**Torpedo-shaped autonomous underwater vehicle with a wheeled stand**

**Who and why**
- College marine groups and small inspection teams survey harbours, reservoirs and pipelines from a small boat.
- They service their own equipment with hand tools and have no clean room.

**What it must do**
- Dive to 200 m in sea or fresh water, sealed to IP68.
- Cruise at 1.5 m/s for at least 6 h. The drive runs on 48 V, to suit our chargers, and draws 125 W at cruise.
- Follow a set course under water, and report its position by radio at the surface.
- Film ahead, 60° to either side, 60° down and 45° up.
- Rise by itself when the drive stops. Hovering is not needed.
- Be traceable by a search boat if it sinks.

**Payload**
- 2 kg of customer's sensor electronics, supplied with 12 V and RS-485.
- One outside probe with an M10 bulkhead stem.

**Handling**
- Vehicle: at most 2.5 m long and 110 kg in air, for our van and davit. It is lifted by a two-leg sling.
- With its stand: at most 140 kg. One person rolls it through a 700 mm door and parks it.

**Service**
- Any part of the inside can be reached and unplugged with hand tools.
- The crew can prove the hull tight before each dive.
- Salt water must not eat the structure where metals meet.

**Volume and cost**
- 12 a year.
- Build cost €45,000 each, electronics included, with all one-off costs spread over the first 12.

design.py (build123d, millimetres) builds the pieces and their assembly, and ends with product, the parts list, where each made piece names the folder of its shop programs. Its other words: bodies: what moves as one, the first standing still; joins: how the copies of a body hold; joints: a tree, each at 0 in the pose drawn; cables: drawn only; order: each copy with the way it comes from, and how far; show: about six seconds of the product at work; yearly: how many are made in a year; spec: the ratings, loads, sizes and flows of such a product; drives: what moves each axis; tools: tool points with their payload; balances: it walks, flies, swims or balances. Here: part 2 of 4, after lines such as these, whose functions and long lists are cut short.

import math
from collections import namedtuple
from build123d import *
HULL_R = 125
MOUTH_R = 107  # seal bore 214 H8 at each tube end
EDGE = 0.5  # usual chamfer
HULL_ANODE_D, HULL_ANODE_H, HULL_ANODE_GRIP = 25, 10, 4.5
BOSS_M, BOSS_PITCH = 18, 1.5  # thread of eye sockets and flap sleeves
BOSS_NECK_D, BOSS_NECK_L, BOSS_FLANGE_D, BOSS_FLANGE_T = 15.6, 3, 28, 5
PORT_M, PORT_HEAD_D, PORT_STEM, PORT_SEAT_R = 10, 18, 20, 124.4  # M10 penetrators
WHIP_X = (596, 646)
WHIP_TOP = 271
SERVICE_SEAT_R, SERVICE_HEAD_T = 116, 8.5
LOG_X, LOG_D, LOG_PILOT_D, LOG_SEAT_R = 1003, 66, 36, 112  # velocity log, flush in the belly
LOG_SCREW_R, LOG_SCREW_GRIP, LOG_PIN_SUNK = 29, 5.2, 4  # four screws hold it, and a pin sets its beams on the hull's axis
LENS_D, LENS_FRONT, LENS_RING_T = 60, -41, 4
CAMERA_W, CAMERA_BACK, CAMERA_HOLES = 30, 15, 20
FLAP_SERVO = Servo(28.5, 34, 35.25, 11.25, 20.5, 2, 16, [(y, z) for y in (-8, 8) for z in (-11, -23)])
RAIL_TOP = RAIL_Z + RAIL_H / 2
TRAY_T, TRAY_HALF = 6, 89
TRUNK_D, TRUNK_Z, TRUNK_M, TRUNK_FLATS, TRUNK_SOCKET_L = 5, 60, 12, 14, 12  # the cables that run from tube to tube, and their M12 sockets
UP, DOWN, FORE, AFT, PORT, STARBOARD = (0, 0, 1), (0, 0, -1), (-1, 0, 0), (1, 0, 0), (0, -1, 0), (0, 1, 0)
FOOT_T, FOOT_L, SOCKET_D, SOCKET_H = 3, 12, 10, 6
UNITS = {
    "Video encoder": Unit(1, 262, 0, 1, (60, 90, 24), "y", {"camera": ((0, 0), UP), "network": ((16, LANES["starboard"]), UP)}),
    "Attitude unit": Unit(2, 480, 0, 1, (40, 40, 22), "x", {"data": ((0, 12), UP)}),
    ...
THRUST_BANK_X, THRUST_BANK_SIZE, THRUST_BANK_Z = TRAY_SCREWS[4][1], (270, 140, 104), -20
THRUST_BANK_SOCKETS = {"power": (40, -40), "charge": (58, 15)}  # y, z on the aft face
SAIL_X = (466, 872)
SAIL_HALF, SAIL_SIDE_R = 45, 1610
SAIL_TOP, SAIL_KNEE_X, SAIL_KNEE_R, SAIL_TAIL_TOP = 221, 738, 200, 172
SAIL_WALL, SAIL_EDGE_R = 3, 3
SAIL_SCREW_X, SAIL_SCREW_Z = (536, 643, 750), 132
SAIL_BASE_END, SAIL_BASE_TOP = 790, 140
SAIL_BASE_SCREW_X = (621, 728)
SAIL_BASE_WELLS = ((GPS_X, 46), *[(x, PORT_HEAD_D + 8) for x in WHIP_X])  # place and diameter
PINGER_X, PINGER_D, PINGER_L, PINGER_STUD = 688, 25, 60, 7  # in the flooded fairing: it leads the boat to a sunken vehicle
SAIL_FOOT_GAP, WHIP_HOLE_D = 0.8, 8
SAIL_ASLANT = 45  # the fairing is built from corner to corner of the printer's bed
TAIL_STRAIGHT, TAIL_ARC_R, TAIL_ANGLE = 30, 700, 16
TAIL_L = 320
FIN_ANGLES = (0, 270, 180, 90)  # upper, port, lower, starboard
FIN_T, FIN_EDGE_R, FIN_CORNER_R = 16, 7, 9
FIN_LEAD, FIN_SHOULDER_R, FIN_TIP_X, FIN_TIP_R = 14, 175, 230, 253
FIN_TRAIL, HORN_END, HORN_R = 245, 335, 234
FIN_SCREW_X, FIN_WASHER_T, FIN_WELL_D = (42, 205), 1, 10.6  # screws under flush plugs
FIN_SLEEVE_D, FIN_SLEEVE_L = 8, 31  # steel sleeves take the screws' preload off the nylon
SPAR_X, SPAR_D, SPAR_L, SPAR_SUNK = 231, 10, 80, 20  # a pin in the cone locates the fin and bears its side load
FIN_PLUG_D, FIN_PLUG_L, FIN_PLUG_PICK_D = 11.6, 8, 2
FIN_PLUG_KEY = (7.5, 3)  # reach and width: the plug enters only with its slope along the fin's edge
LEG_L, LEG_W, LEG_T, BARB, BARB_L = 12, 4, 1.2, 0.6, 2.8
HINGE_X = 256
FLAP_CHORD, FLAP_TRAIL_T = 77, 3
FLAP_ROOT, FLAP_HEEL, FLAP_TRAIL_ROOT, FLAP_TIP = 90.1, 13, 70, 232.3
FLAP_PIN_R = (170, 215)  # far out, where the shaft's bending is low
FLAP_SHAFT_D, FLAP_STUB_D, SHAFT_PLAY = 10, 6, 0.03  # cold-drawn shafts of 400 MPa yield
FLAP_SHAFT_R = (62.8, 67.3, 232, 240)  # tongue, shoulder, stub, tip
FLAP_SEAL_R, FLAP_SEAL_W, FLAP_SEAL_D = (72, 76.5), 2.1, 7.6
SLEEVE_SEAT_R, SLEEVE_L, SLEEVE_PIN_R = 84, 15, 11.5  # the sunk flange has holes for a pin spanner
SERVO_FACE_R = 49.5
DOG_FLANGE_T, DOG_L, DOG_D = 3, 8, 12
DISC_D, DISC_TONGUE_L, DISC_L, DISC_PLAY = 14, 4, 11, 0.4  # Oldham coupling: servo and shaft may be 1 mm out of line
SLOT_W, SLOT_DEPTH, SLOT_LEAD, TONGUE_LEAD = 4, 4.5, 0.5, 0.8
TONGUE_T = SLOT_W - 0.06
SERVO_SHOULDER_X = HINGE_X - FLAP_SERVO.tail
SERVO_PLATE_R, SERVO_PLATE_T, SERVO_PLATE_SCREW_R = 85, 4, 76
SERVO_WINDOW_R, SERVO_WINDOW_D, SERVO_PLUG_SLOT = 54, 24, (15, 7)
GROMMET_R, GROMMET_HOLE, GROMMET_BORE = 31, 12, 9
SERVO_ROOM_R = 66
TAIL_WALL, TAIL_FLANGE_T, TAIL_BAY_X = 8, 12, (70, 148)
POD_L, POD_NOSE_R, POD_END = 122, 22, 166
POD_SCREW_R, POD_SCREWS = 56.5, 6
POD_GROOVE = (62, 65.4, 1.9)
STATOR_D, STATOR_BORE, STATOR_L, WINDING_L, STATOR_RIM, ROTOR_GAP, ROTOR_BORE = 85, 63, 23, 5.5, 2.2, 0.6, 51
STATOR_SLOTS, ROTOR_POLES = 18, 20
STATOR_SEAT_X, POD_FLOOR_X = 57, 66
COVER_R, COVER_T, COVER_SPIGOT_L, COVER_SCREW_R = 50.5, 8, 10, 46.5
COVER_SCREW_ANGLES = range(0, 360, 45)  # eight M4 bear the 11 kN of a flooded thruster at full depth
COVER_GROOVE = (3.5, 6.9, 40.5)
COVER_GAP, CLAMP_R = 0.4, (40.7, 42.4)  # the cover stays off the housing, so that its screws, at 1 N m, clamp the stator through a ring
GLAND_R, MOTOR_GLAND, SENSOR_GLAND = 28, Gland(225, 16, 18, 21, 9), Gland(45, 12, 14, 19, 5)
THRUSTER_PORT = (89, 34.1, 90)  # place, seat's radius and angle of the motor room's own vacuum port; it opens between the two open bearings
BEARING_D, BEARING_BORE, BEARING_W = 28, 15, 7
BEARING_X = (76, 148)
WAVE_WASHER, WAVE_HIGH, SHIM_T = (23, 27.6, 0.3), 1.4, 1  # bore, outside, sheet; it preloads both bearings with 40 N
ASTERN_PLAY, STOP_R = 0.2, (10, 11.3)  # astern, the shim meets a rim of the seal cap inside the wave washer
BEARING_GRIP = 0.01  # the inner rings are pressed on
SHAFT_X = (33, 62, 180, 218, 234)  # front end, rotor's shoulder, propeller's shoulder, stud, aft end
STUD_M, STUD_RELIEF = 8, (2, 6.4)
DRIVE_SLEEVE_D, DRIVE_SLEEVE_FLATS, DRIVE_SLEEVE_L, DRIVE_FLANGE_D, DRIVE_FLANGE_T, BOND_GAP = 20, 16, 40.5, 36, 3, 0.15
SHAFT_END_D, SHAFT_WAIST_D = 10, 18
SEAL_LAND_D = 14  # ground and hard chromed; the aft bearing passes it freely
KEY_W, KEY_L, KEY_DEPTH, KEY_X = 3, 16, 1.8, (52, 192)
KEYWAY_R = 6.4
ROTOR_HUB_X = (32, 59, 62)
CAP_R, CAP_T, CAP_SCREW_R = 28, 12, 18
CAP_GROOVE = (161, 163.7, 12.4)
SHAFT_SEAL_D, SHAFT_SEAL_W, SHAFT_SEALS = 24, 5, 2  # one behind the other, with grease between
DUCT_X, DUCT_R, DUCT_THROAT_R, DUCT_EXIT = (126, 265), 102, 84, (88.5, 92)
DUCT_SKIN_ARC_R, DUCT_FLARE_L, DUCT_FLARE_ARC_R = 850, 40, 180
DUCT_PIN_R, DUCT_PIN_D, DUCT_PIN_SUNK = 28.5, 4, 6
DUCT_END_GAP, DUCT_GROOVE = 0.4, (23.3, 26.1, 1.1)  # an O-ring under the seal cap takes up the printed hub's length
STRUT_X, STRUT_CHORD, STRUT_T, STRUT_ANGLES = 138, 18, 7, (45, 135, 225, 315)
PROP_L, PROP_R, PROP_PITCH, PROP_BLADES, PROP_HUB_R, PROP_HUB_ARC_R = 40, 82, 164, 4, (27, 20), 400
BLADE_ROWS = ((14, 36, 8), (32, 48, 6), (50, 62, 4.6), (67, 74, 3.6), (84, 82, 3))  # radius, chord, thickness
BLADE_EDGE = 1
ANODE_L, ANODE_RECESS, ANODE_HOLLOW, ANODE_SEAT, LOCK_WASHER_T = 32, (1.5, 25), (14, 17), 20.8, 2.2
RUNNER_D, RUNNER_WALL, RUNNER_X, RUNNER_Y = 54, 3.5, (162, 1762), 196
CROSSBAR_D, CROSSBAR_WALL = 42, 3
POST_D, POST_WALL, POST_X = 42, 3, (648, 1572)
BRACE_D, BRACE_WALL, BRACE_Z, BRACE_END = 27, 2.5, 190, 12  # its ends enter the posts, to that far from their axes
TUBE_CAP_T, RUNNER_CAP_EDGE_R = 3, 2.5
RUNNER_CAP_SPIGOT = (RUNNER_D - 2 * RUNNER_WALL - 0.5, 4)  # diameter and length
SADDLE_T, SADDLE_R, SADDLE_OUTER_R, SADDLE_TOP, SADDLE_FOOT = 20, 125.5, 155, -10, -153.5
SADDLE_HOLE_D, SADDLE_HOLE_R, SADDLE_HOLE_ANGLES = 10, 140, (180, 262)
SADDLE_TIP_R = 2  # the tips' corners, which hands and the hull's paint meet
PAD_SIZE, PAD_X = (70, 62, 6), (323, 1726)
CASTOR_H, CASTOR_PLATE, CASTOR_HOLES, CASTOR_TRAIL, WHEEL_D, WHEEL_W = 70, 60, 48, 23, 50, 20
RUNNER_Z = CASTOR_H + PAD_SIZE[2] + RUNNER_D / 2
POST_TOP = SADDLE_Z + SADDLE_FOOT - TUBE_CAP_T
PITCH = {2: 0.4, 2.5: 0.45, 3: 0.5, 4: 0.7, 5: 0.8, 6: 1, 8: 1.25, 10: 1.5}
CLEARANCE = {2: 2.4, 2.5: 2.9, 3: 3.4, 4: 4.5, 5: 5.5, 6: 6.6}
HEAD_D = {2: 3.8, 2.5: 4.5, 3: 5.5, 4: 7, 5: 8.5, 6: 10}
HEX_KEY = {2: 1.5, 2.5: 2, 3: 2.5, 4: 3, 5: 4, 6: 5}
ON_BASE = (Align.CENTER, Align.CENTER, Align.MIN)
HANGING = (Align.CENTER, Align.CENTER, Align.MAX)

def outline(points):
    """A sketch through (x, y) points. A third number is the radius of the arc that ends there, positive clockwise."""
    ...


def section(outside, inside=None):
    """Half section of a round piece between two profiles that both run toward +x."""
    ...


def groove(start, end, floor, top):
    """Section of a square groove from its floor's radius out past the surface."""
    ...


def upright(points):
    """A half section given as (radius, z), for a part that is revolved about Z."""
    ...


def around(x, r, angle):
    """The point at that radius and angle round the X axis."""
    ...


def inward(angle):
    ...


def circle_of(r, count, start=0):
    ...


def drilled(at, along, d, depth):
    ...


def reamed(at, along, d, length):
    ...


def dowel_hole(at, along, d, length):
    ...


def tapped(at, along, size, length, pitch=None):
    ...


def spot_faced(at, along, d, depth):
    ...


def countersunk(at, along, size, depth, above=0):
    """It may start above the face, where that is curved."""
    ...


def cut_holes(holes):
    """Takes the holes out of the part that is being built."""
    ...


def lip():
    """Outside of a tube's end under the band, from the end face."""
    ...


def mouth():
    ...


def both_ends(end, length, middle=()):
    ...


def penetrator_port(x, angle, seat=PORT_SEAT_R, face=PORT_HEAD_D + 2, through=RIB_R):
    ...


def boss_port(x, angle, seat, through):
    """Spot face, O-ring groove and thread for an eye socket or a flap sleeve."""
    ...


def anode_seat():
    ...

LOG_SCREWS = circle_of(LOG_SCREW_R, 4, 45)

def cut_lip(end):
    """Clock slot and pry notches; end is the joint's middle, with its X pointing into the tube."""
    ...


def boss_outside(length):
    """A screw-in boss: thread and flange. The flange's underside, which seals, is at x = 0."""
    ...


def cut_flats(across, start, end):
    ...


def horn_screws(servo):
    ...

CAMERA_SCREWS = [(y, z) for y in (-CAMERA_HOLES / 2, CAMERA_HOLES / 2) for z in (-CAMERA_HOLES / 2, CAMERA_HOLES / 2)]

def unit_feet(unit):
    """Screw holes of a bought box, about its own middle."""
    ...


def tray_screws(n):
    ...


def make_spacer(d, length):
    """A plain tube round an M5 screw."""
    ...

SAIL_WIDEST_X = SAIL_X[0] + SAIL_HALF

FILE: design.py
def sail_half_width(x, inset=0):
    """Half width of the fairing's side arc, or of a line that far inside it."""
    return math.sqrt((SAIL_SIDE_R - inset) ** 2 - (x - SAIL_WIDEST_X) ** 2) - SAIL_SIDE_R + SAIL_HALF


def sail_plan(inset, end):
    half, tail, side = SAIL_HALF - inset, sail_half_width(end, inset), SAIL_SIDE_R - inset
    return outline([(SAIL_WIDEST_X, half, half), (end, tail, side), (end, -tail), (SAIL_WIDEST_X, -half, side), (SAIL_X[0] + inset, 0, half)])


def sail_elevation(inset):
    """Level top, a round knee and a slope down to the tail, as (x, z)."""
    slope = math.atan2(SAIL_TOP - SAIL_TAIL_TOP, SAIL_X[1] - SAIL_KNEE_X)
    run, radius = SAIL_KNEE_R * math.tan(slope / 2), SAIL_KNEE_R - inset
    x0, z0 = SAIL_KNEE_X - run, SAIL_TOP - SAIL_KNEE_R
    x1, z1 = x0 + radius * math.sin(slope), z0 + radius * math.cos(slope)
    front, back = SAIL_X[0] - 5, SAIL_X[1] + 5
    return Plane.XZ * outline([(front, 0), (front, z0 + radius), (x0, z0 + radius), (x1, z1, radius), (back, z1 - (back - x1) * math.tan(slope)), (back, 0)])


def sail_screws(inset):
    """Place and outward way of each side screw, that far under the fairing's skin."""
    return [((x - inset * math.sin(lean), side * (sail_half_width(x) - inset * math.cos(lean)), SAIL_SCREW_Z), (math.sin(lean), side * math.cos(lean), 0))
            for side in (-1, 1) for x in SAIL_SCREW_X for lean in [math.asin((x - SAIL_WIDEST_X) / SAIL_SIDE_R)]]


def cut_hull_skin(gap):
    with Locations((sum(SAIL_X) / 2, 0, 0)):
        Cylinder(HULL_R + gap, 2 * (SAIL_X[1] - SAIL_X[0]), rotation=(0, 90, 0), mode=Mode.SUBTRACT)


def make_fairing():
    """Floods and drains through the gap at its foot and the antennas' holes."""
    with BuildPart() as room:
        extrude(sail_plan(SAIL_WALL, SAIL_X[1] - 8), SAIL_TOP, dir=UP)
        extrude(sail_elevation(SAIL_WALL), SAIL_HALF + 5, both=True, mode=Mode.INTERSECT)
    with BuildPart() as sail:
        extrude(sail_plan(0, SAIL_X[1]), SAIL_TOP + 5, dir=UP)
        extrude(sail_elevation(0), SAIL_HALF + 5, both=True, mode=Mode.INTERSECT)
        fillet([e for e in sail.edges() if e.bounding_box().min.Z > HULL_R and e.length > 20 and e.bounding_box().size.X > 1
                and abs(e.center().Y) > 2 * SAIL_EDGE_R], SAIL_EDGE_R)
        add(room.part, mode=Mode.SUBTRACT)
        cut_hull_skin(SAIL_FOOT_GAP)
        cut_holes([drilled((x, 0, SAIL_TOP), DOWN, WHIP_HOLE_D, 2 * SAIL_WALL) for x in WHIP_X])
        cut_holes([countersunk(at, -Vector(way), 3, 2 * SAIL_WALL, 0.5) for at, way in sail_screws(-0.5)])
    with BuildPart() as aslant, Locations(Rot(0, 0, SAIL_ASLANT)):
        add(sail.part)
    return aslant.part


SAIL_BASE_INSET = SAIL_WALL + 0.25
SAIL_BASE_SEAT = HULL_R + 8


def make_fairing_base():
    with BuildPart() as base:
        extrude(sail_plan(SAIL_BASE_INSET, SAIL_BASE_END), SAIL_BASE_TOP, dir=UP)
        cut_hull_skin(0)
        cut_holes([spot_faced((x, 0, SAIL_BASE_TOP), DOWN, d, 30) for x, d in SAIL_BASE_WELLS])
        cut_holes([spot_faced((PINGER_X, 0, SAIL_BASE_TOP), DOWN, 6, 9)])
        for x in SAIL_BASE_SCREW_X:
            cut_holes([spot_faced((x, 0, SAIL_BASE_TOP), DOWN, 10, SAIL_BASE_TOP - SAIL_BASE_SEAT), drilled((x, 0, SAIL_BASE_TOP), DOWN, CLEARANCE[5], 30)])
        cut_holes([spot_faced(Vector(at) + Vector(way), -Vector(way), 4, 10) for at, way in sail_screws(SAIL_BASE_INSET)])
    return base.part


# ======================================================================== Tail, measured from the last joint

TAIL_ARC_END = TAIL_STRAIGHT + TAIL_ARC_R * math.sin(math.radians(TAIL_ANGLE))


def tail_radius(x):
    on_arc = min(max(x, TAIL_STRAIGHT), TAIL_ARC_END) - TAIL_STRAIGHT
    return HULL_R - TAIL_ARC_R + math.sqrt(TAIL_ARC_R**2 - on_arc**2) - max(x - TAIL_ARC_END, 0) * math.tan(math.radians(TAIL_ANGLE))


def tail_skin():
    return [(TAIL_STRAIGHT, HULL_R), (TAIL_ARC_END, tail_radius(TAIL_ARC_END), TAIL_ARC_R), (TAIL_L, tail_radius(TAIL_L))]


def tail_bay():
    """Thin stretch behind the ring that takes the fins' front screws."""
    start, skin = FIN_SCREW_X[0] + 7, HULL_R - TAIL_WALL - 1
    return [(start, MOUTH_R), (start + skin - MOUTH_R, skin), (TAIL_BAY_X[0], skin), (TAIL_BAY_X[1], MOUTH_R)]


def tail_steps():
    flange, ring = TAIL_L - TAIL_FLANGE_T, FIN_SCREW_X[1] - 20
    return [(ring, round(tail_radius(ring) - TAIL_WALL)), (ring + 12, SERVO_PLATE_R), (SERVO_SHOULDER_X, SERVO_PLATE_R), (SERVO_SHOULDER_X, SERVO_ROOM_R),
            (flange - 25, SERVO_ROOM_R), (flange, SERVO_ROOM_R - 4), (flange, COVER_R + 0.05), (TAIL_L - EDGE, COVER_R + 0.05), (TAIL_L, COVER_R + 0.05 + EDGE)]


DIAGONALS = (45, 135, 225, 315)
POD_SCREW_ANGLES = [15 + 360 * k / POD_SCREWS for k in range(POD_SCREWS)]


def cone_seat(x, d):
    """Radius of a spot face that just cleans up on the cone."""
    return round(tail_radius(x + d / 2), 1) - 0.2


SPAR_SEAT_R = cone_seat(SPAR_X, SPAR_D + 2)


def tail_ports(angle):
    """The radial holes under one fin."""
    ports = boss_port(HINGE_X, angle, SLEEVE_SEAT_R, SERVO_ROOM_R)
    for x in FIN_SCREW_X:
        seat = cone_seat(x, FIN_SLEEVE_D)
        ports += [spot_faced(around(x, seat + 4, angle), inward(angle), FIN_SLEEVE_D + 0.4, 4), tapped(around(x, seat, angle), inward(angle), 5, 9.5)]
    return [*ports, spot_faced(around(SPAR_X, SPAR_SEAT_R + 4, angle), inward(angle), SPAR_D + 2, 4),
            dowel_hole(around(SPAR_X, SPAR_SEAT_R, angle), inward(angle), SPAR_D, SPAR_SUNK)]


def tail_end_holes():
    return [*[tapped(around(SERVO_SHOULDER_X, SERVO_PLATE_SCREW_R, angle), AFT, 4, 9.5) for angle in DIAGONALS],
            *[drilled(around(TAIL_L, POD_SCREW_R, angle), FORE, CLEARANCE[5], TAIL_FLANGE_T + 1) for angle in POD_SCREW_ANGLES]]


def make_tail_cone():
    with BuildPart() as cone:
        revolve(section(lip() + tail_skin(), mouth()[:2] + tail_bay() + tail_steps()), Axis.X)
        for angle in FIN_ANGLES:
            cut_holes(tail_ports(angle))
        cut_holes(anode_seat() + tail_end_holes())
        cut_lip(Pos(0, 0, 0))
    return cone.part


def fin_blank():
    """The fin with its rounded edges, before its root and the flap's bay are cut."""
    with BuildPart() as blank:
        with BuildSketch(Plane.XZ) as plan:
            Polygon((FIN_LEAD, SERVO_ROOM_R), (HORN_END, SERVO_ROOM_R), (HORN_END, FIN_TIP_R), (FIN_TIP_X, FIN_TIP_R), (FIN_LEAD, FIN_SHOULDER_R), align=None)
            fillet([v for v in plan.vertices() if v.Y > HULL_R], FIN_CORNER_R)
        extrude(amount=FIN_T / 2, both=True)
        fillet([e for e in blank.edges() if abs(e.center().Y) > FIN_T / 4 and e.center().Z > SERVO_ROOM_R + 1], FIN_EDGE_R)
    return blank.part


def fin_screw_seat(x):
    return cone_seat(x, FIN_SLEEVE_D) + FIN_SLEEVE_L


def fin_edge_radius(x):
    return FIN_SHOULDER_R + (x - FIN_LEAD) * (FIN_TIP_R - FIN_SHOULDER_R) / (FIN_TIP_X - FIN_LEAD)


def plug_legs(width, play):
    """Two spring legs under a plug, with barbs that ramp both ways; with play, the pockets for them."""
    well = FIN_WELL_D / 2
    outer, crest, ramp = well - 0.15, well + BARB + play, BARB_L - LEG_L
    side = [(outer, 0), (outer, ramp + 0.15 + play), (crest, ramp - BARB), (crest, ramp - BARB - 0.4 - play), (outer, -LEG_L - play)]
    with BuildPart() as legs:
        revolve(upright([*side, (outer - LEG_T, -LEG_L - play), (outer - LEG_T, 0)]))
        Box(2 * FIN_PLUG_D, width, 3 * LEG_L, mode=Mode.INTERSECT)
    return legs.part


def plug_plan(play):
    """A plug's head and its key; with play, their seat."""
    reach, width = FIN_PLUG_KEY
    with BuildSketch() as plan:
        Circle(FIN_PLUG_D / 2 + play)
        Rectangle(reach + play, width + 2 * play, align=(Align.MIN, Align.CENTER))
    return plan.sketch


FIN_HOLES = [reamed((HINGE_X, 0, HORN_R), UP, 8, 8), reamed((SPAR_X, 0, SPAR_SEAT_R), UP, SPAR_D + 0.05, SPAR_L - SPAR_SUNK + 1)]


def make_fin():
    blank, pockets = fin_blank(), plug_legs(LEG_W + 0.5, 0.2)
    with BuildPart() as fin:
        add(blank)
        revolve(section([(0, HULL_R), *tail_skin()]), Axis.X, mode=Mode.SUBTRACT)
        with Locations((FIN_TRAIL, 0, HORN_R)):
            Box(HORN_END, 2 * FIN_T, HORN_R, align=(Align.MIN, Align.CENTER, Align.MAX), mode=Mode.SUBTRACT)
        for x in FIN_SCREW_X:
            plug_seat = (x, 0, fin_edge_radius(x) - FIN_PLUG_L)
            cut_holes([spot_faced((x, 0, FIN_TIP_R), DOWN, FIN_SLEEVE_D + 0.3, FIN_TIP_R), spot_faced((x, 0, fin_screw_seat(x)), UP, FIN_WELL_D, FIN_TIP_R)])
            extrude(Pos(plug_seat) * plug_plan(0.15), 2 * FIN_PLUG_L, mode=Mode.SUBTRACT)
            with Locations(plug_seat):
                add(pockets, mode=Mode.SUBTRACT)
        cut_holes(FIN_HOLES)
    return fin.part


def make_fin_sleeve():
    return make_spacer(FIN_SLEEVE_D, FIN_SLEEVE_L)


def make_fin_plug():
    """Snaps into a screw's well, flush with the fin's edge. Its hole floods the well and takes a hook to pull it."""
    x = FIN_SCREW_X[0]
    edge, legs = Pos(-x, 0, FIN_PLUG_L - fin_edge_radius(x)) * fin_blank(), plug_legs(LEG_W, 0)
    with BuildPart() as plug:
        extrude(plug_plan(0), 2 * FIN_PLUG_L)
        add(edge, mode=Mode.INTERSECT)
        Hole(FIN_PLUG_PICK_D / 2)
        add(legs)
    return plug.part


def flap_section():
    """Round nose on the hinge line and flat sides to a blunt trailing edge, as (x, y)."""
    r, tail = FIN_T / 2, FLAP_TRAIL_T / 2
    lean = math.acos(r / math.hypot(FLAP_CHORD, tail)) + math.atan2(tail, FLAP_CHORD)
    x, y = r * math.cos(lean), r * math.sin(lean)
    return [(x, y, r), (FLAP_CHORD, tail), (FLAP_CHORD, -tail), (x, -y), (-r, 0, r)]


def flap_plan():
    """As (x, z): the root follows the cone behind the sleeve."""
    return [(-FIN_T / 2 - 1, FLAP_ROOT), (FLAP_HEEL, FLAP_ROOT), (FLAP_CHORD, FLAP_TRAIL_ROOT), (FLAP_CHORD, FLAP_TIP), (-FIN_T / 2 - 1, FLAP_TIP)]


FLAP_HOLES = [drilled((0, 0, FLAP_TIP), DOWN, FLAP_SHAFT_D + 0.1, FLAP_TIP - FLAP_ROOT + 1), *[drilled((0, FIN_T / 2, r), PORT, 3, FIN_T + 1) for r in FLAP_PIN_R]]


def make_flap():
    """Its origin lies where the hinge line meets the hull's axis."""
    with BuildPart() as flap:
        extrude(outline(flap_section()), FLAP_TIP + 1, dir=UP)
        extrude(Plane.XZ * outline(flap_plan()), FIN_T, both=True, mode=Mode.INTERSECT)
        cut_holes(FLAP_HOLES)
    return flap.part


def flap_shaft_outside():
    tongue, _, stub, tip = FLAP_SHAFT_R
    r, journal, small = FLAP_SHAFT_D / 2, (FLAP_SHAFT_D - SHAFT_PLAY) / 2, (FLAP_STUB_D - SHAFT_PLAY) / 2
    return [(tongue, journal - EDGE), (tongue + EDGE, journal), (FLAP_ROOT, journal), (FLAP_ROOT + EDGE, r), (stub - EDGE, r), (stub, r - EDGE),
            (stub, small), (tip - EDGE, small), (tip, small - EDGE)]


FLAP_SHAFT_PINS = [dowel_hole((r, FLAP_SHAFT_D / 2, 0), PORT, 3, FLAP_SHAFT_D + 1) for r in FLAP_PIN_R]


def cut_tongue(tip, shoulder):
    """Leaves a tongue along Z, with a lead-in on both flats."""
    half = TONGUE_T / 2
    beside = [(tip, half - TONGUE_LEAD), (tip + TONGUE_LEAD, half), (shoulder, half), (shoulder, DISC_D), (tip, DISC_D)]
    for side in (-1, 1):
        extrude(outline([(x, side * y) for x, y in beside]), DISC_D, both=True, mode=Mode.SUBTRACT)


def slot_section(top):
    side = [(top, SLOT_W / 2 + SLOT_LEAD), (top - SLOT_LEAD, SLOT_W / 2), (top - SLOT_DEPTH, SLOT_W / 2)]
    return outline([*side, *[(x, -y) for x, y in reversed(side)]])


def make_flap_shaft():
    """Its x counts from the hull's axis; the tongue at the inner end enters the coupling disc."""
    with BuildPart() as shaft:
        revolve(section(flap_shaft_outside()), Axis.X)
        for r in FLAP_SEAL_R:
            revolve(groove(r, r + FLAP_SEAL_W, FLAP_SEAL_D / 2, FLAP_SHAFT_D), Axis.X, mode=Mode.SUBTRACT)
        cut_tongue(*FLAP_SHAFT_R[:2])
        cut_holes(FLAP_SHAFT_PINS)
    return shaft.part


def sleeve_inside():
    bore, seat, floor = FLAP_SHAFT_D / 2 + 0.05, 6, BOSS_FLANGE_T - 6.3
    return [(-SLEEVE_L, bore), (floor - 1.5, bore), (floor, bore + EDGE), (floor, seat), (BOSS_FLANGE_T - 0.3, seat), (BOSS_FLANGE_T, seat + 0.3)]


SLEEVE_PIN_HOLES = [drilled((BOSS_FLANGE_T, y, z), FORE, 3, 2.5) for y, z in circle_of(SLEEVE_PIN_R, 4, 45)]


def make_flap_sleeve():
    with BuildPart() as sleeve:
        revolve(section(boss_outside(SLEEVE_L), sleeve_inside()), Axis.X)
        revolve(groove(-BOSS_NECK_L, 0, BOSS_NECK_D / 2, BOSS_M), Axis.X, mode=Mode.SUBTRACT)
        cut_holes(SLEEVE_PIN_HOLES)
    return sleeve.part


def dog_outside():
    flange = FLAP_SERVO.horn_d / 2 + 0.25
    return [(0, flange), (DOG_FLANGE_T, flange), (DOG_FLANGE_T, DOG_D / 2), (DOG_L - EDGE, DOG_D / 2), (DOG_L, DOG_D / 2 - EDGE)]


DOG_HOLES = [drilled((DOG_FLANGE_T, y, z), FORE, CLEARANCE[2], DOG_FLANGE_T + 1) for y, z in horn_screws(FLAP_SERVO)]


def make_drive_dog():
    with BuildPart() as dog:
        revolve(section(dog_outside()), Axis.X)
        extrude(slot_section(DOG_L), DOG_D, both=True, mode=Mode.SUBTRACT)
        cut_holes(DOG_HOLES)
    return dog.part


def make_coupling_disc():
    """Its tongue slides in the dog, and its slot lies across that. It goes in through the sleeve's port, which keeps it centred."""
    with BuildPart() as disc:
        revolve(section([(0, DISC_D / 2), (DISC_L, DISC_D / 2)]), Axis.X)
        cut_tongue(0, DISC_TONGUE_L)
        extrude(Plane.XZ * slot_section(DISC_L), DISC_D, both=True, mode=Mode.SUBTRACT)
    return disc.part


def turned(y, z, angle):
    """A point beside the upper fin, carried round to the fin at that angle."""
    a = math.radians(angle)
    return y * math.cos(a) + z * math.sin(a), z * math.cos(a) - y * math.sin(a)


SERVO_LEAD_R = SERVO_FACE_R - FLAP_SERVO.height / 2
SERVO_SCREWS = [turned(y, SERVO_FACE_R + z, angle) for angle in FIN_ANGLES for y, z in FLAP_SERVO.fixing]
SERVO_PLATE_HOLES = [*[(p, 3) for p in SERVO_SCREWS],
                     *[(turned(0, SERVO_PLATE_SCREW_R, angle), CLEARANCE[4]) for angle in DIAGONALS],
                     *[(turned(0, SERVO_WINDOW_R, angle), SERVO_WINDOW_D) for angle in DIAGONALS],
                     *[(turned(0, GROMMET_R, gland.angle), GROMMET_HOLE) for gland in (MOTOR_GLAND, SENSOR_GLAND)]]


def make_servo_plate():
    with BuildPart() as plate:
        with BuildSketch():
            Circle(SERVO_PLATE_R - 0.2)
            for place, d in SERVO_PLATE_HOLES:
                with Locations(place):
                    Circle(d / 2, mode=Mode.SUBTRACT)
            with PolarLocations(SERVO_LEAD_R, len(FIN_ANGLES)):
                SlotOverall(*SERVO_PLUG_SLOT, mode=Mode.SUBTRACT)
            with PolarLocations((GROMMET_R + SERVO_WINDOW_R) / 2, 2, 90 - MOTOR_GLAND.angle):  # the thruster's cables are laid in from the windows
                Rectangle(SERVO_WINDOW_R - GROMMET_R, GROMMET_BORE, mode=Mode.SUBTRACT)
        extrude(amount=SERVO_PLATE_T)
    return plate.part


# ======================================================================== Thruster, measured from the end of the tail cone

def pod_radius(x):
    return tail_radius(TAIL_L + x)


def pod_outside():
    return [(0, pod_radius(0)), (POD_L, pod_radius(POD_L)), (POD_L, POD_NOSE_R), (POD_END - EDGE, POD_NOSE_R), (POD_END, POD_NOSE_R - EDGE)]


def pod_motor_bore():
    seat = STATOR_D / 2 + 0.025  # the stator slides in
    return [(0, seat + 0.6), (2, seat), (STATOR_SEAT_X, seat), (STATOR_SEAT_X, seat - 1.2), (POD_FLOOR_X, seat - 1.2), (POD_FLOOR_X, 12)]


def pod_bearing_bore():
    return [(BEARING_X[0], 12), (BEARING_X[0], BEARING_D / 2), (POD_END - 2, BEARING_D / 2), (POD_END, BEARING_D / 2 + 0.6)]


def pod_front_holes():
    return [*[tapped(around(0, POD_SCREW_R, angle), AFT, 5, 14.5) for angle in POD_SCREW_ANGLES],
            *[tapped(around(0, COVER_SCREW_R, angle), AFT, 4, 9.5) for angle in COVER_SCREW_ANGLES]]


def pod_aft_holes():
    return [*[tapped(around(POD_END, CAP_SCREW_R, angle), FORE, 3, 8.5) for angle in DIAGONALS], dowel_hole((POD_L, 0, DUCT_PIN_R), FORE, DUCT_PIN_D, DUCT_PIN_SUNK)]


def make_motor_housing():
    inner, outer, depth = POD_GROOVE
    port_x, port_seat, port_angle = THRUSTER_PORT
    with BuildPart() as housing:
        revolve(section(pod_outside(), pod_motor_bore() + pod_bearing_bore()), Axis.X)
        revolve(groove(0, depth, inner, outer), Axis.X, mode=Mode.SUBTRACT)
        cut_holes(pod_front_holes() + pod_aft_holes())
        cut_holes(penetrator_port(port_x, port_angle, port_seat, PORT_HEAD_D + 0.5, BEARING_D / 2))
    return housing.part


def cover_outside():
    r = STATOR_D / 2 - 0.02
    return [(-COVER_T, COVER_R - EDGE), (EDGE - COVER_T, COVER_R), (-COVER_GAP, COVER_R), (-COVER_GAP, r), (COVER_SPIGOT_L - 1, r), (COVER_SPIGOT_L, r - EDGE)]


COVER_HOLLOW_R = 37
COVER_HOLES = [*[drilled(around(-COVER_T, COVER_SCREW_R, angle), AFT, CLEARANCE[4], COVER_T + 1) for angle in COVER_SCREW_ANGLES],
               *[tapped(around(-COVER_T, GLAND_R, gland.angle), AFT, gland.thread, COVER_T + 3.5, 1.5) for gland in (MOTOR_GLAND, SENSOR_GLAND)]]


def make_motor_cover():
    """Flood barrier between thruster and hull; its rim centres the thruster in the cone."""
    with BuildPart() as cover:
        revolve(section(cover_outside()), Axis.X)
        cut_holes([spot_faced((0, 0, 0), AFT, 2 * COVER_HOLLOW_R, COVER_SPIGOT_L)])
        revolve(groove(*COVER_GROOVE, STATOR_D / 2 + 1), Axis.X, mode=Mode.SUBTRACT)
        cut_holes(COVER_HOLES)
    return cover.part


def make_stator_ring():
    """Passes the pull of the cover's screws to the stator's rim, outside its windings."""
    (inner, outer), length = CLAMP_R, STATOR_SEAT_X - STATOR_L - COVER_SPIGOT_L
    with BuildPart() as ring:
        revolve(section(both_ends([(0, outer - EDGE), (EDGE, outer)], length), [(0, inner), (length, inner)]), Axis.X)
    return ring.part


SEAL_LAND_X = (BEARING_X[1] + BEARING_W + 2, SHAFT_X[2] - 1.2)


def propeller_shaft_outside(land=SEAL_LAND_D / 2):
    """Each bearing's ring grips only on its own seat."""
    front, rotor, propeller, stud, back = SHAFT_X
    end, free, seat, waist = (SHAFT_END_D - 0.02) / 2, BEARING_BORE / 2 - 0.1, (BEARING_BORE + BEARING_GRIP) / 2, SHAFT_WAIST_D / 2
    first, second = BEARING_X
    return [(front, end - EDGE), (front + EDGE, end), (rotor, end), (rotor, free - 0.3), (rotor + 0.3, free), (first - 1, free), (first - EDGE, seat),
            (first + BEARING_W, seat), (first + BEARING_W, waist), (second, waist), (second, seat), (second + BEARING_W + EDGE, seat),
            *[(x, land) for x in SEAL_LAND_X], (propeller, SEAL_LAND_D / 2 - 0.4), (propeller, end),
            (stud - EDGE, end), (stud, end - EDGE), (stud, STUD_M / 2), (back - 0.8, STUD_M / 2), (back, STUD_M / 2 - 0.8)]


SHAFT_THREADS = [tapped((SHAFT_X[0], 0, 0), AFT, 5, 8.5), tapped((SHAFT_X[4], 0, 0), FORE, 4, 7.5)]
STUD_NECK = (SHAFT_X[3], SHAFT_X[3] + STUD_RELIEF[0], STUD_RELIEF[1] / 2)
KEY_FLOOR = SHAFT_END_D / 2 - KEY_DEPTH


def make_propeller_shaft():
    with BuildPart() as shaft:
        revolve(section(propeller_shaft_outside()), Axis.X)
        revolve(groove(*STUD_NECK, SHAFT_END_D), Axis.X, mode=Mode.SUBTRACT)
        with BuildSketch(Plane.XY.offset(KEY_FLOOR)):  # keyways to DIN 6885
            with Locations(*[(x, 0) for x in KEY_X]):
                SlotOverall(KEY_L, KEY_W)
        extrude(amount=KEY_W, mode=Mode.SUBTRACT)
        cut_holes(SHAFT_THREADS)
    return shaft.part


def cut_keyed_bore(start, end):
    cut_holes([spot_faced((start, 0, 0), AFT, SHAFT_END_D, end - start)])
    with Locations(((start + end) / 2, 0, 0)):
        Box(end - start, KEY_W, KEYWAY_R, align=ON_BASE, mode=Mode.SUBTRACT)


def rotor_hub_outside():
    front, shoulder, back = ROTOR_HUB_X
    seat = (ROTOR_BORE - 0.03) / 2  # the rotor is bonded on
    return [(front, seat - EDGE), (front + EDGE, seat), (shoulder, seat), (shoulder, seat + 2.5), (back, seat + 2.5)]


def make_rotor_hub():
    with BuildPart() as hub:
        revolve(section(rotor_hub_outside()), Axis.X)
        cut_keyed_bore(ROTOR_HUB_X[0], ROTOR_HUB_X[2])
    return hub.part


DRIVE_SLEEVE_X = (SHAFT_X[2], SHAFT_X[2] + DRIVE_FLANGE_T, SHAFT_X[2] + DRIVE_SLEEVE_L)


def drive_sleeve_outside():
    (front, shoulder, back), flange, r = DRIVE_SLEEVE_X, DRIVE_FLANGE_D / 2, DRIVE_SLEEVE_D / 2
    return [(front, flange), (shoulder, flange), (shoulder, r), (back - EDGE, r), (back, r - EDGE)]


def make_drive_sleeve():
    """Takes the key's load and the nut's, and drives the nylon hub by two long flats."""
    front, shoulder, back = DRIVE_SLEEVE_X
    with BuildPart() as sleeve:
        revolve(section(drive_sleeve_outside()), Axis.X)
        cut_flats(DRIVE_SLEEVE_FLATS, shoulder, back)
        cut_keyed_bore(front, back)
    return sleeve.part


WAVE_X = BEARING_X[1] + BEARING_W + SHIM_T
CAP_X = (WAVE_X + ASTERN_PLAY, POD_END + CAP_T)
CAP_SCREW_SEAT = CAP_X[1] - 3.5
SHAFT_SEAL_X = [CAP_X[1] - k * SHAFT_SEAL_W for k in range(SHAFT_SEALS, 0, -1)]


def cap_outside():
    """The step behind the stop rim backs the wave washer."""
    (front, back), step, r = CAP_X, WAVE_X + WAVE_HIGH, BEARING_D / 2 - 0.02
    return [(front, STOP_R[1]), (step, STOP_R[1]), (step, r - EDGE), (step + 1, r), (POD_END, r), (POD_END, CAP_R), (back - EDGE, CAP_R), (back, CAP_R - EDGE)]


def cap_inside():
    """The seals are pressed in from the water's side."""
    (front, back), floor = CAP_X, SHAFT_SEAL_X[0]
    throat, seal = SEAL_LAND_D / 2 + EDGE, SHAFT_SEAL_D / 2
    return [(front, STOP_R[0]), (front + 2, STOP_R[0]), (front + 2, throat), (floor, throat), (floor, seal), (back - 0.7, seal), (back, seal + 0.25)]


CAP_HOLES = [hole for angle in DIAGONALS for hole in (spot_faced(around(CAP_X[1], CAP_SCREW_R, angle), FORE, 6.5, CAP_X[1] - CAP_SCREW_SEAT),
                                                       drilled(around(CAP_X[1], CAP_SCREW_R, angle), FORE, CLEARANCE[3], CAP_T + 1))]


def make_seal_cap():
    with BuildPart() as cap:
        revolve(section(cap_outside(), cap_inside()), Axis.X)
        revolve(groove(*CAP_GROOVE, BEARING_D / 2 + 1), Axis.X, mode=Mode.SUBTRACT)
        cut_holes(CAP_HOLES)
    return cap.part

def make_duct():
    """Nozzle ring, four struts and the hub that the seal cap clamps on the housing's nose."""
    front, back = DUCT_X
    nose = (DUCT_R - DUCT_THROAT_R) / 2
    knee = POD_L + (pod_radius(POD_L) - CAP_R) / math.tan(math.radians(TAIL_ANGLE))
    bore, end, (inner, outer, depth) = POD_NOSE_R + 0.15, POD_END - DUCT_END_GAP, DUCT_GROOVE
    with BuildPart() as duct:
        revolve(outline([(front + nose, DUCT_THROAT_R), (front, DUCT_THROAT_R + nose, nose), (front + nose, DUCT_R, nose), (back, DUCT_EXIT[1], DUCT_SKIN_ARC_R),
                         (back, DUCT_EXIT[0]), (back - DUCT_FLARE_L, DUCT_THROAT_R, DUCT_FLARE_ARC_R)]), Axis.X)
        revolve(section([(POD_L, pod_radius(POD_L)), (knee, CAP_R), (end, CAP_R)], [(POD_L, bore + EDGE), (POD_L + EDGE, bore), (end, bore)]), Axis.X)
        revolve(groove(end - depth, end, inner, outer), Axis.X, mode=Mode.SUBTRACT)
        for angle in STRUT_ANGLES:
            with BuildSketch(Plane(around(STRUT_X, bore + 2, angle), x_dir=AFT, z_dir=around(0, 1, angle))):
                Ellipse(STRUT_CHORD / 2, STRUT_T / 2)
            extrude(amount=DUCT_THROAT_R + nose - bore - 2)
        cut_holes([spot_faced((POD_L, 0, DUCT_PIN_R), AFT, DUCT_PIN_D + 0.4, DUCT_PIN_SUNK + 1)])
    return duct.part


def blade_section(r, chord, thickness):
    """Two arcs between blunt edges, set to the pitch angle at that radius."""
    half, rise = chord / 2, thickness / 2 - BLADE_EDGE / 2
    arc = (half**2 + rise**2) / (2 * rise)
    lens = outline([(-half, BLADE_EDGE / 2), (half, BLADE_EDGE / 2, arc), (half, -BLADE_EDGE / 2), (-half, -BLADE_EDGE / 2, arc)])
    return Pos(SHAFT_X[2] + PROP_L / 2, 0, r) * Rot(0, 0, math.degrees(math.atan(PROP_PITCH / (2 * math.pi * r))) - 90) * lens


def make_propeller():
    """Four wide-tipped blades of even pitch, right-handed."""
    front = SHAFT_X[2]
    with BuildPart() as blade:
        loft([blade_section(*row) for row in BLADE_ROWS])
        with Locations((front + PROP_L / 2, 0, 0)):
            Cylinder(PROP_R, 2 * PROP_L, rotation=(180, 90, 0), mode=Mode.INTERSECT)
    with BuildPart() as propeller:
        revolve(section([(front, PROP_HUB_R[0]), (front + PROP_L, PROP_HUB_R[1], PROP_HUB_ARC_R)]), Axis.X)
        with Locations(*[Rot(360 * k / PROP_BLADES, 0, 0) for k in range(PROP_BLADES)]):
            add(blade.part)
        cut_holes([spot_faced((front, 0, 0), AFT, DRIVE_FLANGE_D + 2 * BOND_GAP, DRIVE_FLANGE_T)])
        with BuildSketch(Plane.YZ.offset(front)):
            Circle(DRIVE_SLEEVE_D / 2 + BOND_GAP)
            Rectangle(DRIVE_SLEEVE_FLATS + 2 * BOND_GAP, DRIVE_FLANGE_D, mode=Mode.INTERSECT)
        extrude(amount=PROP_L, mode=Mode.SUBTRACT)
    return propeller.part


# ======================================================================== Cradle

def make_coped_tube(d, wall, length, copes, holes=()):
    """A tube along X from 0; copes lists (x, diameter) of the upright tubes that it is cut to fit."""
    with BuildPart() as tube:
        with BuildSketch(Plane.YZ):
            Circle(d / 2)
            Circle(d / 2 - wall, mode=Mode.SUBTRACT)
        extrude(amount=length)
        for x, mate in copes:
            with Locations((x, 0, 0)):
                Cylinder(mate / 2, 2 * d, mode=Mode.SUBTRACT)
        cut_holes(holes)
    return tube.part


def cope_start(d, mate):
    """How far from the mate's axis a coped tube's horns end, so that they keep a land."""
    return math.ceil(math.sqrt(mate**2 - (d - 2) ** 2) / 2)


# diameter, wall, distance between the ends or the mates' axes, mates at the start and the end
CRADLE_TUBES = {"runner": (RUNNER_D, RUNNER_WALL, RUNNER_X[1] - RUNNER_X[0], 0, 0),
                "crossbar": (CROSSBAR_D, CROSSBAR_WALL, 2 * RUNNER_Y, RUNNER_D, RUNNER_D),
                "post": (POST_D, POST_WALL, POST_TOP - RUNNER_Z, CROSSBAR_D, 0),
                "brace": (BRACE_D, BRACE_WALL, POST_X[1] - POST_X[0] - 2 * BRACE_END, 0, 0)}


def cradle_tube(name):
    """Diameter, wall, sawn length and copes of one of the cradle's tubes."""
    d, wall, span, first, last = CRADLE_TUBES[name]
    start, end = (cope_start(d, mate) if mate else 0 for mate in (first, last))
    return d, wall, span - start - end, [(x, mate) for x, mate in ((-start, first), (span - start, last)) if mate]


def make_runner():
    return make_coped_tube(*cradle_tube("runner"))


def make_crossbar():
    return make_coped_tube(*cradle_tube("crossbar"))


POST_FOOT_Z = RUNNER_Z + cope_start(POST_D, CROSSBAR_D)
BRACE_HOLE = spot_faced((BRACE_Z - POST_FOOT_Z, POST_D / 2, 0), PORT, BRACE_D + 0.1, POST_D / 2 - BRACE_END + 2)


def make_post():
    return make_coped_tube(*cradle_tube("post"), [BRACE_HOLE])


def make_brace():
    return make_coped_tube(*cradle_tube("brace"))


def runner_cap_outside():
    (spigot_d, spigot_l), r, edge = RUNNER_CAP_SPIGOT, RUNNER_D / 2, RUNNER_CAP_EDGE_R
    return [(-spigot_l, spigot_d / 2 - EDGE), (EDGE - spigot_l, spigot_d / 2), (0, spigot_d / 2), (0, r), (TUBE_CAP_T - edge, r), (TUBE_CAP_T, r - edge, edge)]


def make_runner_cap():
    with BuildPart() as cap:
        revolve(section(runner_cap_outside()), Axis.X)
    return cap.part


def make_post_cap():
    with BuildPart() as cap:
        Cylinder(POST_D / 2, TUBE_CAP_T, align=ON_BASE)
    return cap.part


def saddle_outline():
    inner, outer, foot = (math.sqrt(r**2 - z**2) for r, z in ((SADDLE_R, SADDLE_TOP), (SADDLE_OUTER_R, SADDLE_TOP), (SADDLE_OUTER_R, SADDLE_FOOT)))
    return [(outer, SADDLE_TOP), (foot, SADDLE_FOOT, SADDLE_OUTER_R), (-foot, SADDLE_FOOT), (-outer, SADDLE_TOP, SADDLE_OUTER_R),
            (-inner, SADDLE_TOP), (0, -SADDLE_R, -SADDLE_R), (inner, SADDLE_TOP, -SADDLE_R)]


SADDLE_HOLES = [drilled((*around(0, SADDLE_HOLE_R, angle)[1:], SADDLE_T), DOWN, SADDLE_HOLE_D, SADDLE_T + 1) for angle in SADDLE_HOLE_ANGLES]


def saddle_blank():
    with BuildPart() as blank:
        extrude(outline(saddle_outline()), SADDLE_T, dir=UP)
        fillet(blank.edges().filter_by(Axis.Z).group_by(Axis.Y)[-1], SADDLE_TIP_R)
    return blank.part


def make_saddle():
    """The holes take the hooks of a lashing strap. Both faces are chamfered all round."""
    with BuildPart() as saddle:
        add(saddle_blank())
        cut_holes(SADDLE_HOLES)
        chamfer(saddle.faces().filter_by(Plane.XY).edges(), EDGE)
    return saddle.part


CASTOR_SCREWS = circle_of(CASTOR_HOLES / math.sqrt(2), 4, 45)
PAD_THREADS = [tapped((x, y, 0), UP, 6, PAD_SIZE[2] + 2.5) for x, y in CASTOR_SCREWS]


def make_castor_pad():
    with BuildPart() as pad:
        with BuildSketch():
            RectangleRounded(*PAD_SIZE[:2], 4)
        extrude(amount=PAD_SIZE[2])
        cut_holes(PAD_THREADS)
    return pad.part


# ======================================================================== Bought parts, drawn simply

def cut_hex_socket(key, top, depth):
    extrude(Plane.XY.offset(top) * Face(Wire.make_polygon(circle_of(key / math.sqrt(3), 6))), -depth, mode=Mode.SUBTRACT)


def shank(d, length):
    return [(0, -length), (0.38 * d, -length), (d / 2, 0.12 * d - length)]


def make_cap_screw(d, length):
    r = HEAD_D[d] / 2
    with BuildPart() as screw:
        revolve(upright([*shank(d, length), (d / 2, 0), (r, 0), (r, 0.9 * d), (r - 0.1 * d, d), (0, d)]))
        cut_hex_socket(HEX_KEY[d], d, 0.55 * d)
    return screw.part


def make_button_screw(d, length):
    r, h, key = {3: (2.85, 1.65, 2), 6: (5.25, 3.3, 4)}[d]
    with BuildPart() as screw:
        revolve(upright([*shank(d, length), (d / 2, 0), (r, 0), (r, 0.15 * h), (0.42 * d, h, -d), (0, h)]))
        cut_hex_socket(key, h, 0.6 * h)
    return screw.part


def make_countersunk_screw(d, length):
    with BuildPart() as screw:
        revolve(upright([*shank(d, length), (d / 2, -0.62 * d), (1.12 * d, 0), (0, 0)]))
        cut_hex_socket(2 * d / 3, 0, 0.4 * d)
    return screw.part


def make_dowel(d, length):
    c = 0.1 * d
    with BuildPart() as pin:
        revolve(upright([(0, 0), (d / 2 - c, 0), (d / 2, c), (d / 2, length - c), (d / 2 - c, length), (0, length)]))
    return pin.part


def make_ring(bore, outside, start, end):
    """Washers, inserts and bearing rings."""
    with BuildPart() as ring:
        revolve(upright([(bore / 2, start), (outside / 2, start), (outside / 2, end), (bore / 2, end)]))
    return ring.part


def make_o_ring(bore, cord):
    with BuildPart() as ring:
        Torus((bore + cord) / 2, cord / 2)
    return ring.part


def make_flanged_bush(bore, outside, length, flange, thickness):
    r = bore / 2 + 0.02
    with BuildPart() as bush:
        revolve(upright([(r, thickness - length), (outside / 2 - 0.3, thickness - length), (outside / 2, thickness - length + 0.6),
                         (outside / 2, 0), (flange / 2, 0), (flange / 2, thickness), (r, thickness)]))
    return bush.part


def make_standoff(length):
    across, stud, relief = 5.5, 6, 1.5 * PITCH[3]
    with BuildPart() as standoff:
        Cylinder(0.59 * across, length, align=ON_BASE)
        chamfer(standoff.edges().filter_by(GeomType.CIRCLE), 0.08 * across)
        with BuildSketch():
            RegularPolygon(across / 2, 6, major_radius=False, rotation=30)
        extrude(amount=length, mode=Mode.INTERSECT)
        with Locations((0, 0, length)):
            Cylinder(1.5, stud, align=HANGING, mode=Mode.SUBTRACT)
        Cylinder(1.5 - 0.65 * PITCH[3], relief, align=HANGING)
        with Locations((0, 0, -relief)):
            Cylinder(1.5, stud - relief, align=HANGING)
        chamfer(standoff.edges().group_by(Axis.Z)[0], 0.6 * PITCH[3])
    return standoff.part


def make_key():
    with BuildPart() as key:
        with BuildSketch():
            SlotOverall(KEY_L, KEY_W)
        extrude(amount=KEY_W)
    return key.part


def make_shaft_seal():
    shaft, outside, top = SEAL_LAND_D / 2, SHAFT_SEAL_D / 2, SHAFT_SEAL_W
    with BuildPart() as seal:
        revolve(upright([(shaft + 1.5, 0), (outside, 0), (outside, top), (outside - 1.3, top), (outside - 1.3, 1.5), (shaft + 2.4, 1.5),
                         (shaft + 2.4, top - 0.5), (shaft + 1.2, top - 0.5), (shaft - 0.15, top - 1.5), (shaft + 1.3, 1.5)]))
    return seal.part


def hexagon(across, z):
    with BuildSketch(Plane.XY.offset(z)) as sketch:
        RegularPolygon(across / 2, 6, major_radius=False)
    return sketch.sketch


def make_gland(size):
    with BuildPart() as gland:
        Cylinder(size.thread / 2, 6, align=HANGING)
        Cylinder(size.thread / 2 - 0.2, 8, align=ON_BASE)
        for start, end in ((0, 4.6), (8, size.height)):
            extrude(hexagon(size.flats, start), end - start)
        Hole(size.cable / 2 + 0.1)
    return gland.part


def make_trunk_socket():
    with BuildPart() as socket:
        Cylinder(TRUNK_M / 2, 2 * TRUNK_SOCKET_L)
        extrude(hexagon(TRUNK_FLATS, 0), 3)
        with Locations((0, 0, TRUNK_SOCKET_L)):
            Hole(4, 1)
    return socket.part


def make_trunk_nut():
    with BuildPart() as nut:
        extrude(hexagon(TRUNK_FLATS, 0), 2)
        Hole(TRUNK_M / 2)
    return nut.part


def make_grommet():
    bore, waist, top = GROMMET_BORE / 2, GROMMET_HOLE / 2, SERVO_PLATE_T
    rim = waist + 1.5
    with BuildPart() as grommet:
        revolve(upright([(bore, -1.5), (rim - 0.7, -1.5), (rim, 0), (waist, 0), (waist, top), (rim, top), (rim - 0.7, top + 1.5), (bore, top + 1.5)]))
    return grommet.part


def make_stud(d, length):
    with BuildPart() as stud:
        revolve(upright([*shank(d, length), (d / 2, 0), (0, 0)]))
    return stud.part


def make_leak_probe():
    with BuildPart() as probe:
        Box(8, 12, 1.6, align=ON_BASE)
        with Locations((0, -3, 1.6), (0, 3, 1.6)):
            Cylinder(0.5, 4, align=ON_BASE)
    return probe.part


def make_pinger():
    r = PINGER_D / 2
    with BuildPart() as pinger:
        revolve(upright([*shank(5, PINGER_STUD), (2.5, 0), (r, 0), (r, PINGER_L - 4), (r - 4, PINGER_L, -4), (0, PINGER_L)]))
    return pinger.part


def make_hull_anode():
    r, bore, well = HULL_ANODE_D / 2, CLEARANCE[5] / 2, HEAD_D[5] / 2 + 0.5
    with BuildPart() as anode:
        revolve(upright([(bore, 0), (r, 0), (r, HULL_ANODE_H - 5), (r - 5, HULL_ANODE_H, -5), (well, HULL_ANODE_H), (well, HULL_ANODE_GRIP), (bore, HULL_ANODE_GRIP)]))
    return anode.part


def make_eye_bolt():
    with BuildPart() as bolt:
        revolve(upright([*shank(10, 17), (5, 0), (12.5, 0), (12.5, 3.6), (2.8, 8), (0, 8)]))
        with Locations((0, 0, 22.5)):
            Torus(17.5, 5, rotation=(90, 0, 0))
    return bolt.part


def penetrator(top):
    """An M10 bulkhead stem with an O-ring groove under its head; top continues the profile from the head's rim."""
    return upright([*shank(PORT_M, PORT_STEM), (PORT_M / 2, 0), (5.9, 0), (5.9, 1.15), (8, 1.15), (8, 0), (PORT_HEAD_D / 2, 0), *top])


def make_whip_antenna():
    top, mast = WHIP_TOP - PORT_SEAT_R, SAIL_TOP - PORT_SEAT_R - 10
    with BuildPart() as antenna:
        revolve(penetrator([(9, 18), (6, 22), (6, mast), (3, mast + 3), (3, top - 3), (0, top, -3)]))
    return antenna.part


def make_gps_antenna():
    with BuildPart() as antenna:
        revolve(penetrator([(9, 55), (20, 60), (20, 72), (10, 82, -10), (0, 82)]))
    return antenna.part


def make_flush_fitting():
    with BuildPart() as fitting:
        revolve(penetrator([(9, 5.2), (0, 5.2)]))
        cut_hex_socket(4, 5.2, 6)
    return fitting.part


def make_service_fitting():
    with BuildPart() as fitting:
        revolve(penetrator([(9, SERVICE_HEAD_T - EDGE), (9 - EDGE, SERVICE_HEAD_T), (0, SERVICE_HEAD_T)]))
        with Locations((-6, 0, SERVICE_HEAD_T), (6, 0, SERVICE_HEAD_T)):  # for a pin spanner
            Hole(1.25, 3)
    return fitting.part


LOG_HEAD_T, LOG_STEM, LOG_CAN = 8.5, 10, 30


def make_velocity_log():
    r, stem = LOG_D / 2, (LOG_PILOT_D - 0.1) / 2
    with BuildPart() as log:
        revolve(upright([(0, -LOG_CAN), (stem - 2, -LOG_CAN), (stem - 2, -LOG_STEM - 2), (stem, -LOG_STEM), (stem, 0), (22.4, 0), (22.4, 1.9), (25.8, 1.9),
                         (25.8, 0), (r, 0), (r, LOG_HEAD_T), (0, LOG_HEAD_T)]))
        with Locations(*[(x, y, LOG_HEAD_T) for x, y in circle_of(18, 4)]):  # four transducers
            Hole(11, 1)
        with Locations(*[(x, y, LOG_HEAD_T) for x, y in LOG_SCREWS]):
            CounterBoreHole(CLEARANCE[3] / 2, 3, LOG_HEAD_T - LOG_SCREW_GRIP)
        cut_holes([spot_faced((0, LOG_SCREW_R, 0), UP, 3.05, LOG_PIN_SUNK + 0.5)])
    return log.part


def unit_socket(unit, name):
    """Root and way out of a box's socket, about the middle of its feet."""
    (a, b), way = unit.sockets[name]
    length, width, height = unit.size
    if way == UP:
        return Vector(a, b, height), Vector(way)
    return (Vector(way[0] * length / 2, a, unit.side * b) if way[0] else Vector(a, way[1] * width / 2, unit.side * b)), Vector(way)


def add_socket(root, way):
    add(Solid.make_cylinder(SOCKET_D / 2, SOCKET_H, Plane(root, z_dir=way)))


def make_unit(name):
    unit = UNITS[name]
    length, width, height = unit.size
    with BuildPart() as box:
        with BuildSketch():
            RectangleRounded(length + 2 * FOOT_L * (unit.feet == "x"), width + 2 * FOOT_L * (unit.feet == "y"), 2)
            with Locations(*unit_feet(unit)):
                Circle(CLEARANCE[3] / 2, mode=Mode.SUBTRACT)
        extrude(amount=unit.side * FOOT_T)
        with BuildSketch():
            RectangleRounded(length, width, 3)
        extrude(amount=unit.side * height)
        for socket in unit.sockets:
            add_socket(*unit_socket(unit, socket))
    return box.part


def make_thrust_battery():
    """Hangs between the rails by its side flanges; its origin lies on the hull's axis."""
    length = THRUST_BANK_SIZE[0]
    with BuildPart() as pack:
        with Locations((0, 0, THRUST_BANK_Z)):
            Box(*THRUST_BANK_SIZE)
        fillet(pack.edges().filter_by(Axis.X), 8)
        with BuildSketch(Plane.XY.offset(RAIL_TOP)):
            RectangleRounded(length, 2 * TRAY_HALF, 4)
            with Locations(*[(x - THRUST_BANK_X, y) for x, y in tray_screws(4)]):
                Circle(CLEARANCE[4] / 2, mode=Mode.SUBTRACT)
        extrude(amount=TRAY_T)
        for y, z in THRUST_BANK_SOCKETS.values():
            add_socket((length / 2, y, z), AFT)
    return pack.part


def make_camera():
    with BuildPart() as camera:
        with BuildSketch(Plane.YZ.offset(CAMERA_BACK)):
            RectangleRounded(CAMERA_W, CAMERA_W, 2)
        extrude(amount=LENS_FRONT + LENS_RING_T - CAMERA_BACK)
        ring = LENS_D / 2
        revolve(outline([(LENS_FRONT + LENS_RING_T, 0), (LENS_FRONT + LENS_RING_T, ring), (LENS_FRONT, ring), (LENS_FRONT, ring - 4),
                         (LENS_FRONT + 2, ring - 6), (LENS_FRONT + 2, 17), (LENS_FRONT + 1, 17), (LENS_FRONT + 1, 15), (LENS_FRONT + 3, 15), (LENS_FRONT + 3, 0)]), Axis.X)
        cut_holes([spot_faced((CAMERA_BACK, y, z), FORE, 3, 6) for y, z in CAMERA_SCREWS])
    return camera.part


def make_camera_lens():
    with BuildPart() as lens:
        revolve(outline([(LENS_FRONT + 3, 0), (LENS_FRONT + 3, 15), (LENS_FRONT + 2, 15), (LENS_FRONT - 1, 0, -39)]), Axis.X)
    return lens.part


HORN_SUNK, SERVO_THREAD_L = 3, 6


def make_servo_case(servo):
    """The output's axis is Z and the case lies under z = 0; its long end, at -x, is screwed to a plate."""
    with BuildPart() as case:
        with BuildSketch():
            with Locations(((servo.nose - servo.tail) / 2, 0)):
                RectangleRounded(servo.nose + servo.tail, servo.width, 1.2)
        extrude(amount=-servo.height)
        Cylinder(servo.horn_d / 2 + 0.1, HORN_SUNK, align=HANGING, mode=Mode.SUBTRACT)
        cut_holes([spot_faced((-servo.tail, y, z), AFT, 2.5, SERVO_THREAD_L) for y, z in servo.fixing])
    return case.part


def make_servo_horn(servo):
    with BuildPart() as horn:
        with Locations((0, 0, servo.horn_t)):
            Cylinder(servo.horn_d / 2, servo.horn_t + HORN_SUNK - 0.05, align=HANGING)
        cut_holes([spot_faced((x, y, servo.horn_t), DOWN, 2, 4.5) for x, y in horn_screws(servo)])
    return horn.part


def make_stator():
    with BuildPart() as stack:
        Cylinder(STATOR_D / 2, STATOR_L, align=ON_BASE)
        Cylinder(STATOR_BORE / 2, STATOR_L, align=ON_BASE, mode=Mode.SUBTRACT)
        with PolarLocations(STATOR_BORE / 2, STATOR_SLOTS):  # slot mouths
            Box(2.4, 1.2, STATOR_L, align=ON_BASE, mode=Mode.SUBTRACT)
    return stack.part


WINDING_R = (STATOR_BORE / 2 + 1.3, STATOR_D / 2 - STATOR_RIM)
LEAD_R, LEAD_L, LEAD_ANGLE = sum(WINDING_R) / 2, 15, 190


def make_windings():
    inner, outer = WINDING_R
    with BuildPart() as windings:
        for z in (-WINDING_L, STATOR_L):
            revolve(upright([(inner, z), (outer, z), (outer, z + WINDING_L), (inner, z + WINDING_L)]))
        ends = windings.edges().filter_by(GeomType.CIRCLE).group_by(Axis.Z)
        chamfer(ends[0] + ends[-1], 0.3 * WINDING_L)
        with Locations((0, 0, -WINDING_L), (0, 0, STATOR_L + WINDING_L)):
            with PolarLocations(LEAD_R, STATOR_SLOTS):  # between the coils
                Box(outer - inner + 2, 0.5 + STATOR_D / 150, 1.5 * WINDING_L, mode=Mode.SUBTRACT)
    return windings.part


def make_motor_leads():
    """The start of the three phase leads, and the board with the Hall sensors."""
    top, slot = STATOR_L + WINDING_L, 360 / STATOR_SLOTS
    with BuildPart() as leads:
        with Locations((0, 0, top)):
            Cylinder(LEAD_R + 2, 1.2, align=ON_BASE)
            Cylinder(STATOR_BORE / 2 + 0.4, 1.2, align=ON_BASE, mode=Mode.SUBTRACT)
            Box(STATOR_D, STATOR_D, 9, align=(Align.MAX, Align.CENTER, Align.CENTER), mode=Mode.SUBTRACT)
            with PolarLocations(LEAD_R, 3, LEAD_ANGLE - slot, 3 * slot):
                Cylinder(1, LEAD_L, align=ON_BASE)
            with GridLocations(0, 1.4, 1, 5), Locations((LEAD_R, 0)):
                Box(1.2, 1.2, 2.5, align=ON_BASE)
        with Locations((0, 0, STATOR_L + 0.2)):
            with PolarLocations(STATOR_BORE / 2 + 0.65, 3, -240 / ROTOR_POLES, 720 / ROTOR_POLES):
                Box(1, 2.8, WINDING_L + 0.8, align=ON_BASE)
    return leads.part


def make_rotor():
    outer = STATOR_BORE / 2 - ROTOR_GAP
    with BuildPart() as rotor:
        with Locations((0, 0, STATOR_L / 2)):
            Cylinder(outer, STATOR_L + 4)
            Cylinder(ROTOR_BORE / 2, STATOR_L + 4, mode=Mode.SUBTRACT)
            with PolarLocations(outer, ROTOR_POLES):  # between the magnets
                Box(1.1 * (outer - ROTOR_BORE / 2), 0.5, STATOR_L + 4, mode=Mode.SUBTRACT)
    return rotor.part


def make_anode():
    """Covers the propeller's nut, and seats on the nut's washer."""
    (seat, recess), (floor, hollow), bore = ANODE_RECESS, ANODE_HOLLOW, CLEARANCE[4] / 2
    with BuildPart() as anode:
        revolve(section([(0, PROP_HUB_R[1]), (ANODE_L, 7, 60)],
                        [(0, recess / 2), (seat, recess / 2), (seat, hollow / 2), (floor, hollow / 2), (floor, bore), (ANODE_SEAT, bore), (ANODE_SEAT, 4), (ANODE_L, 4)]), Axis.X)
    return anode.part
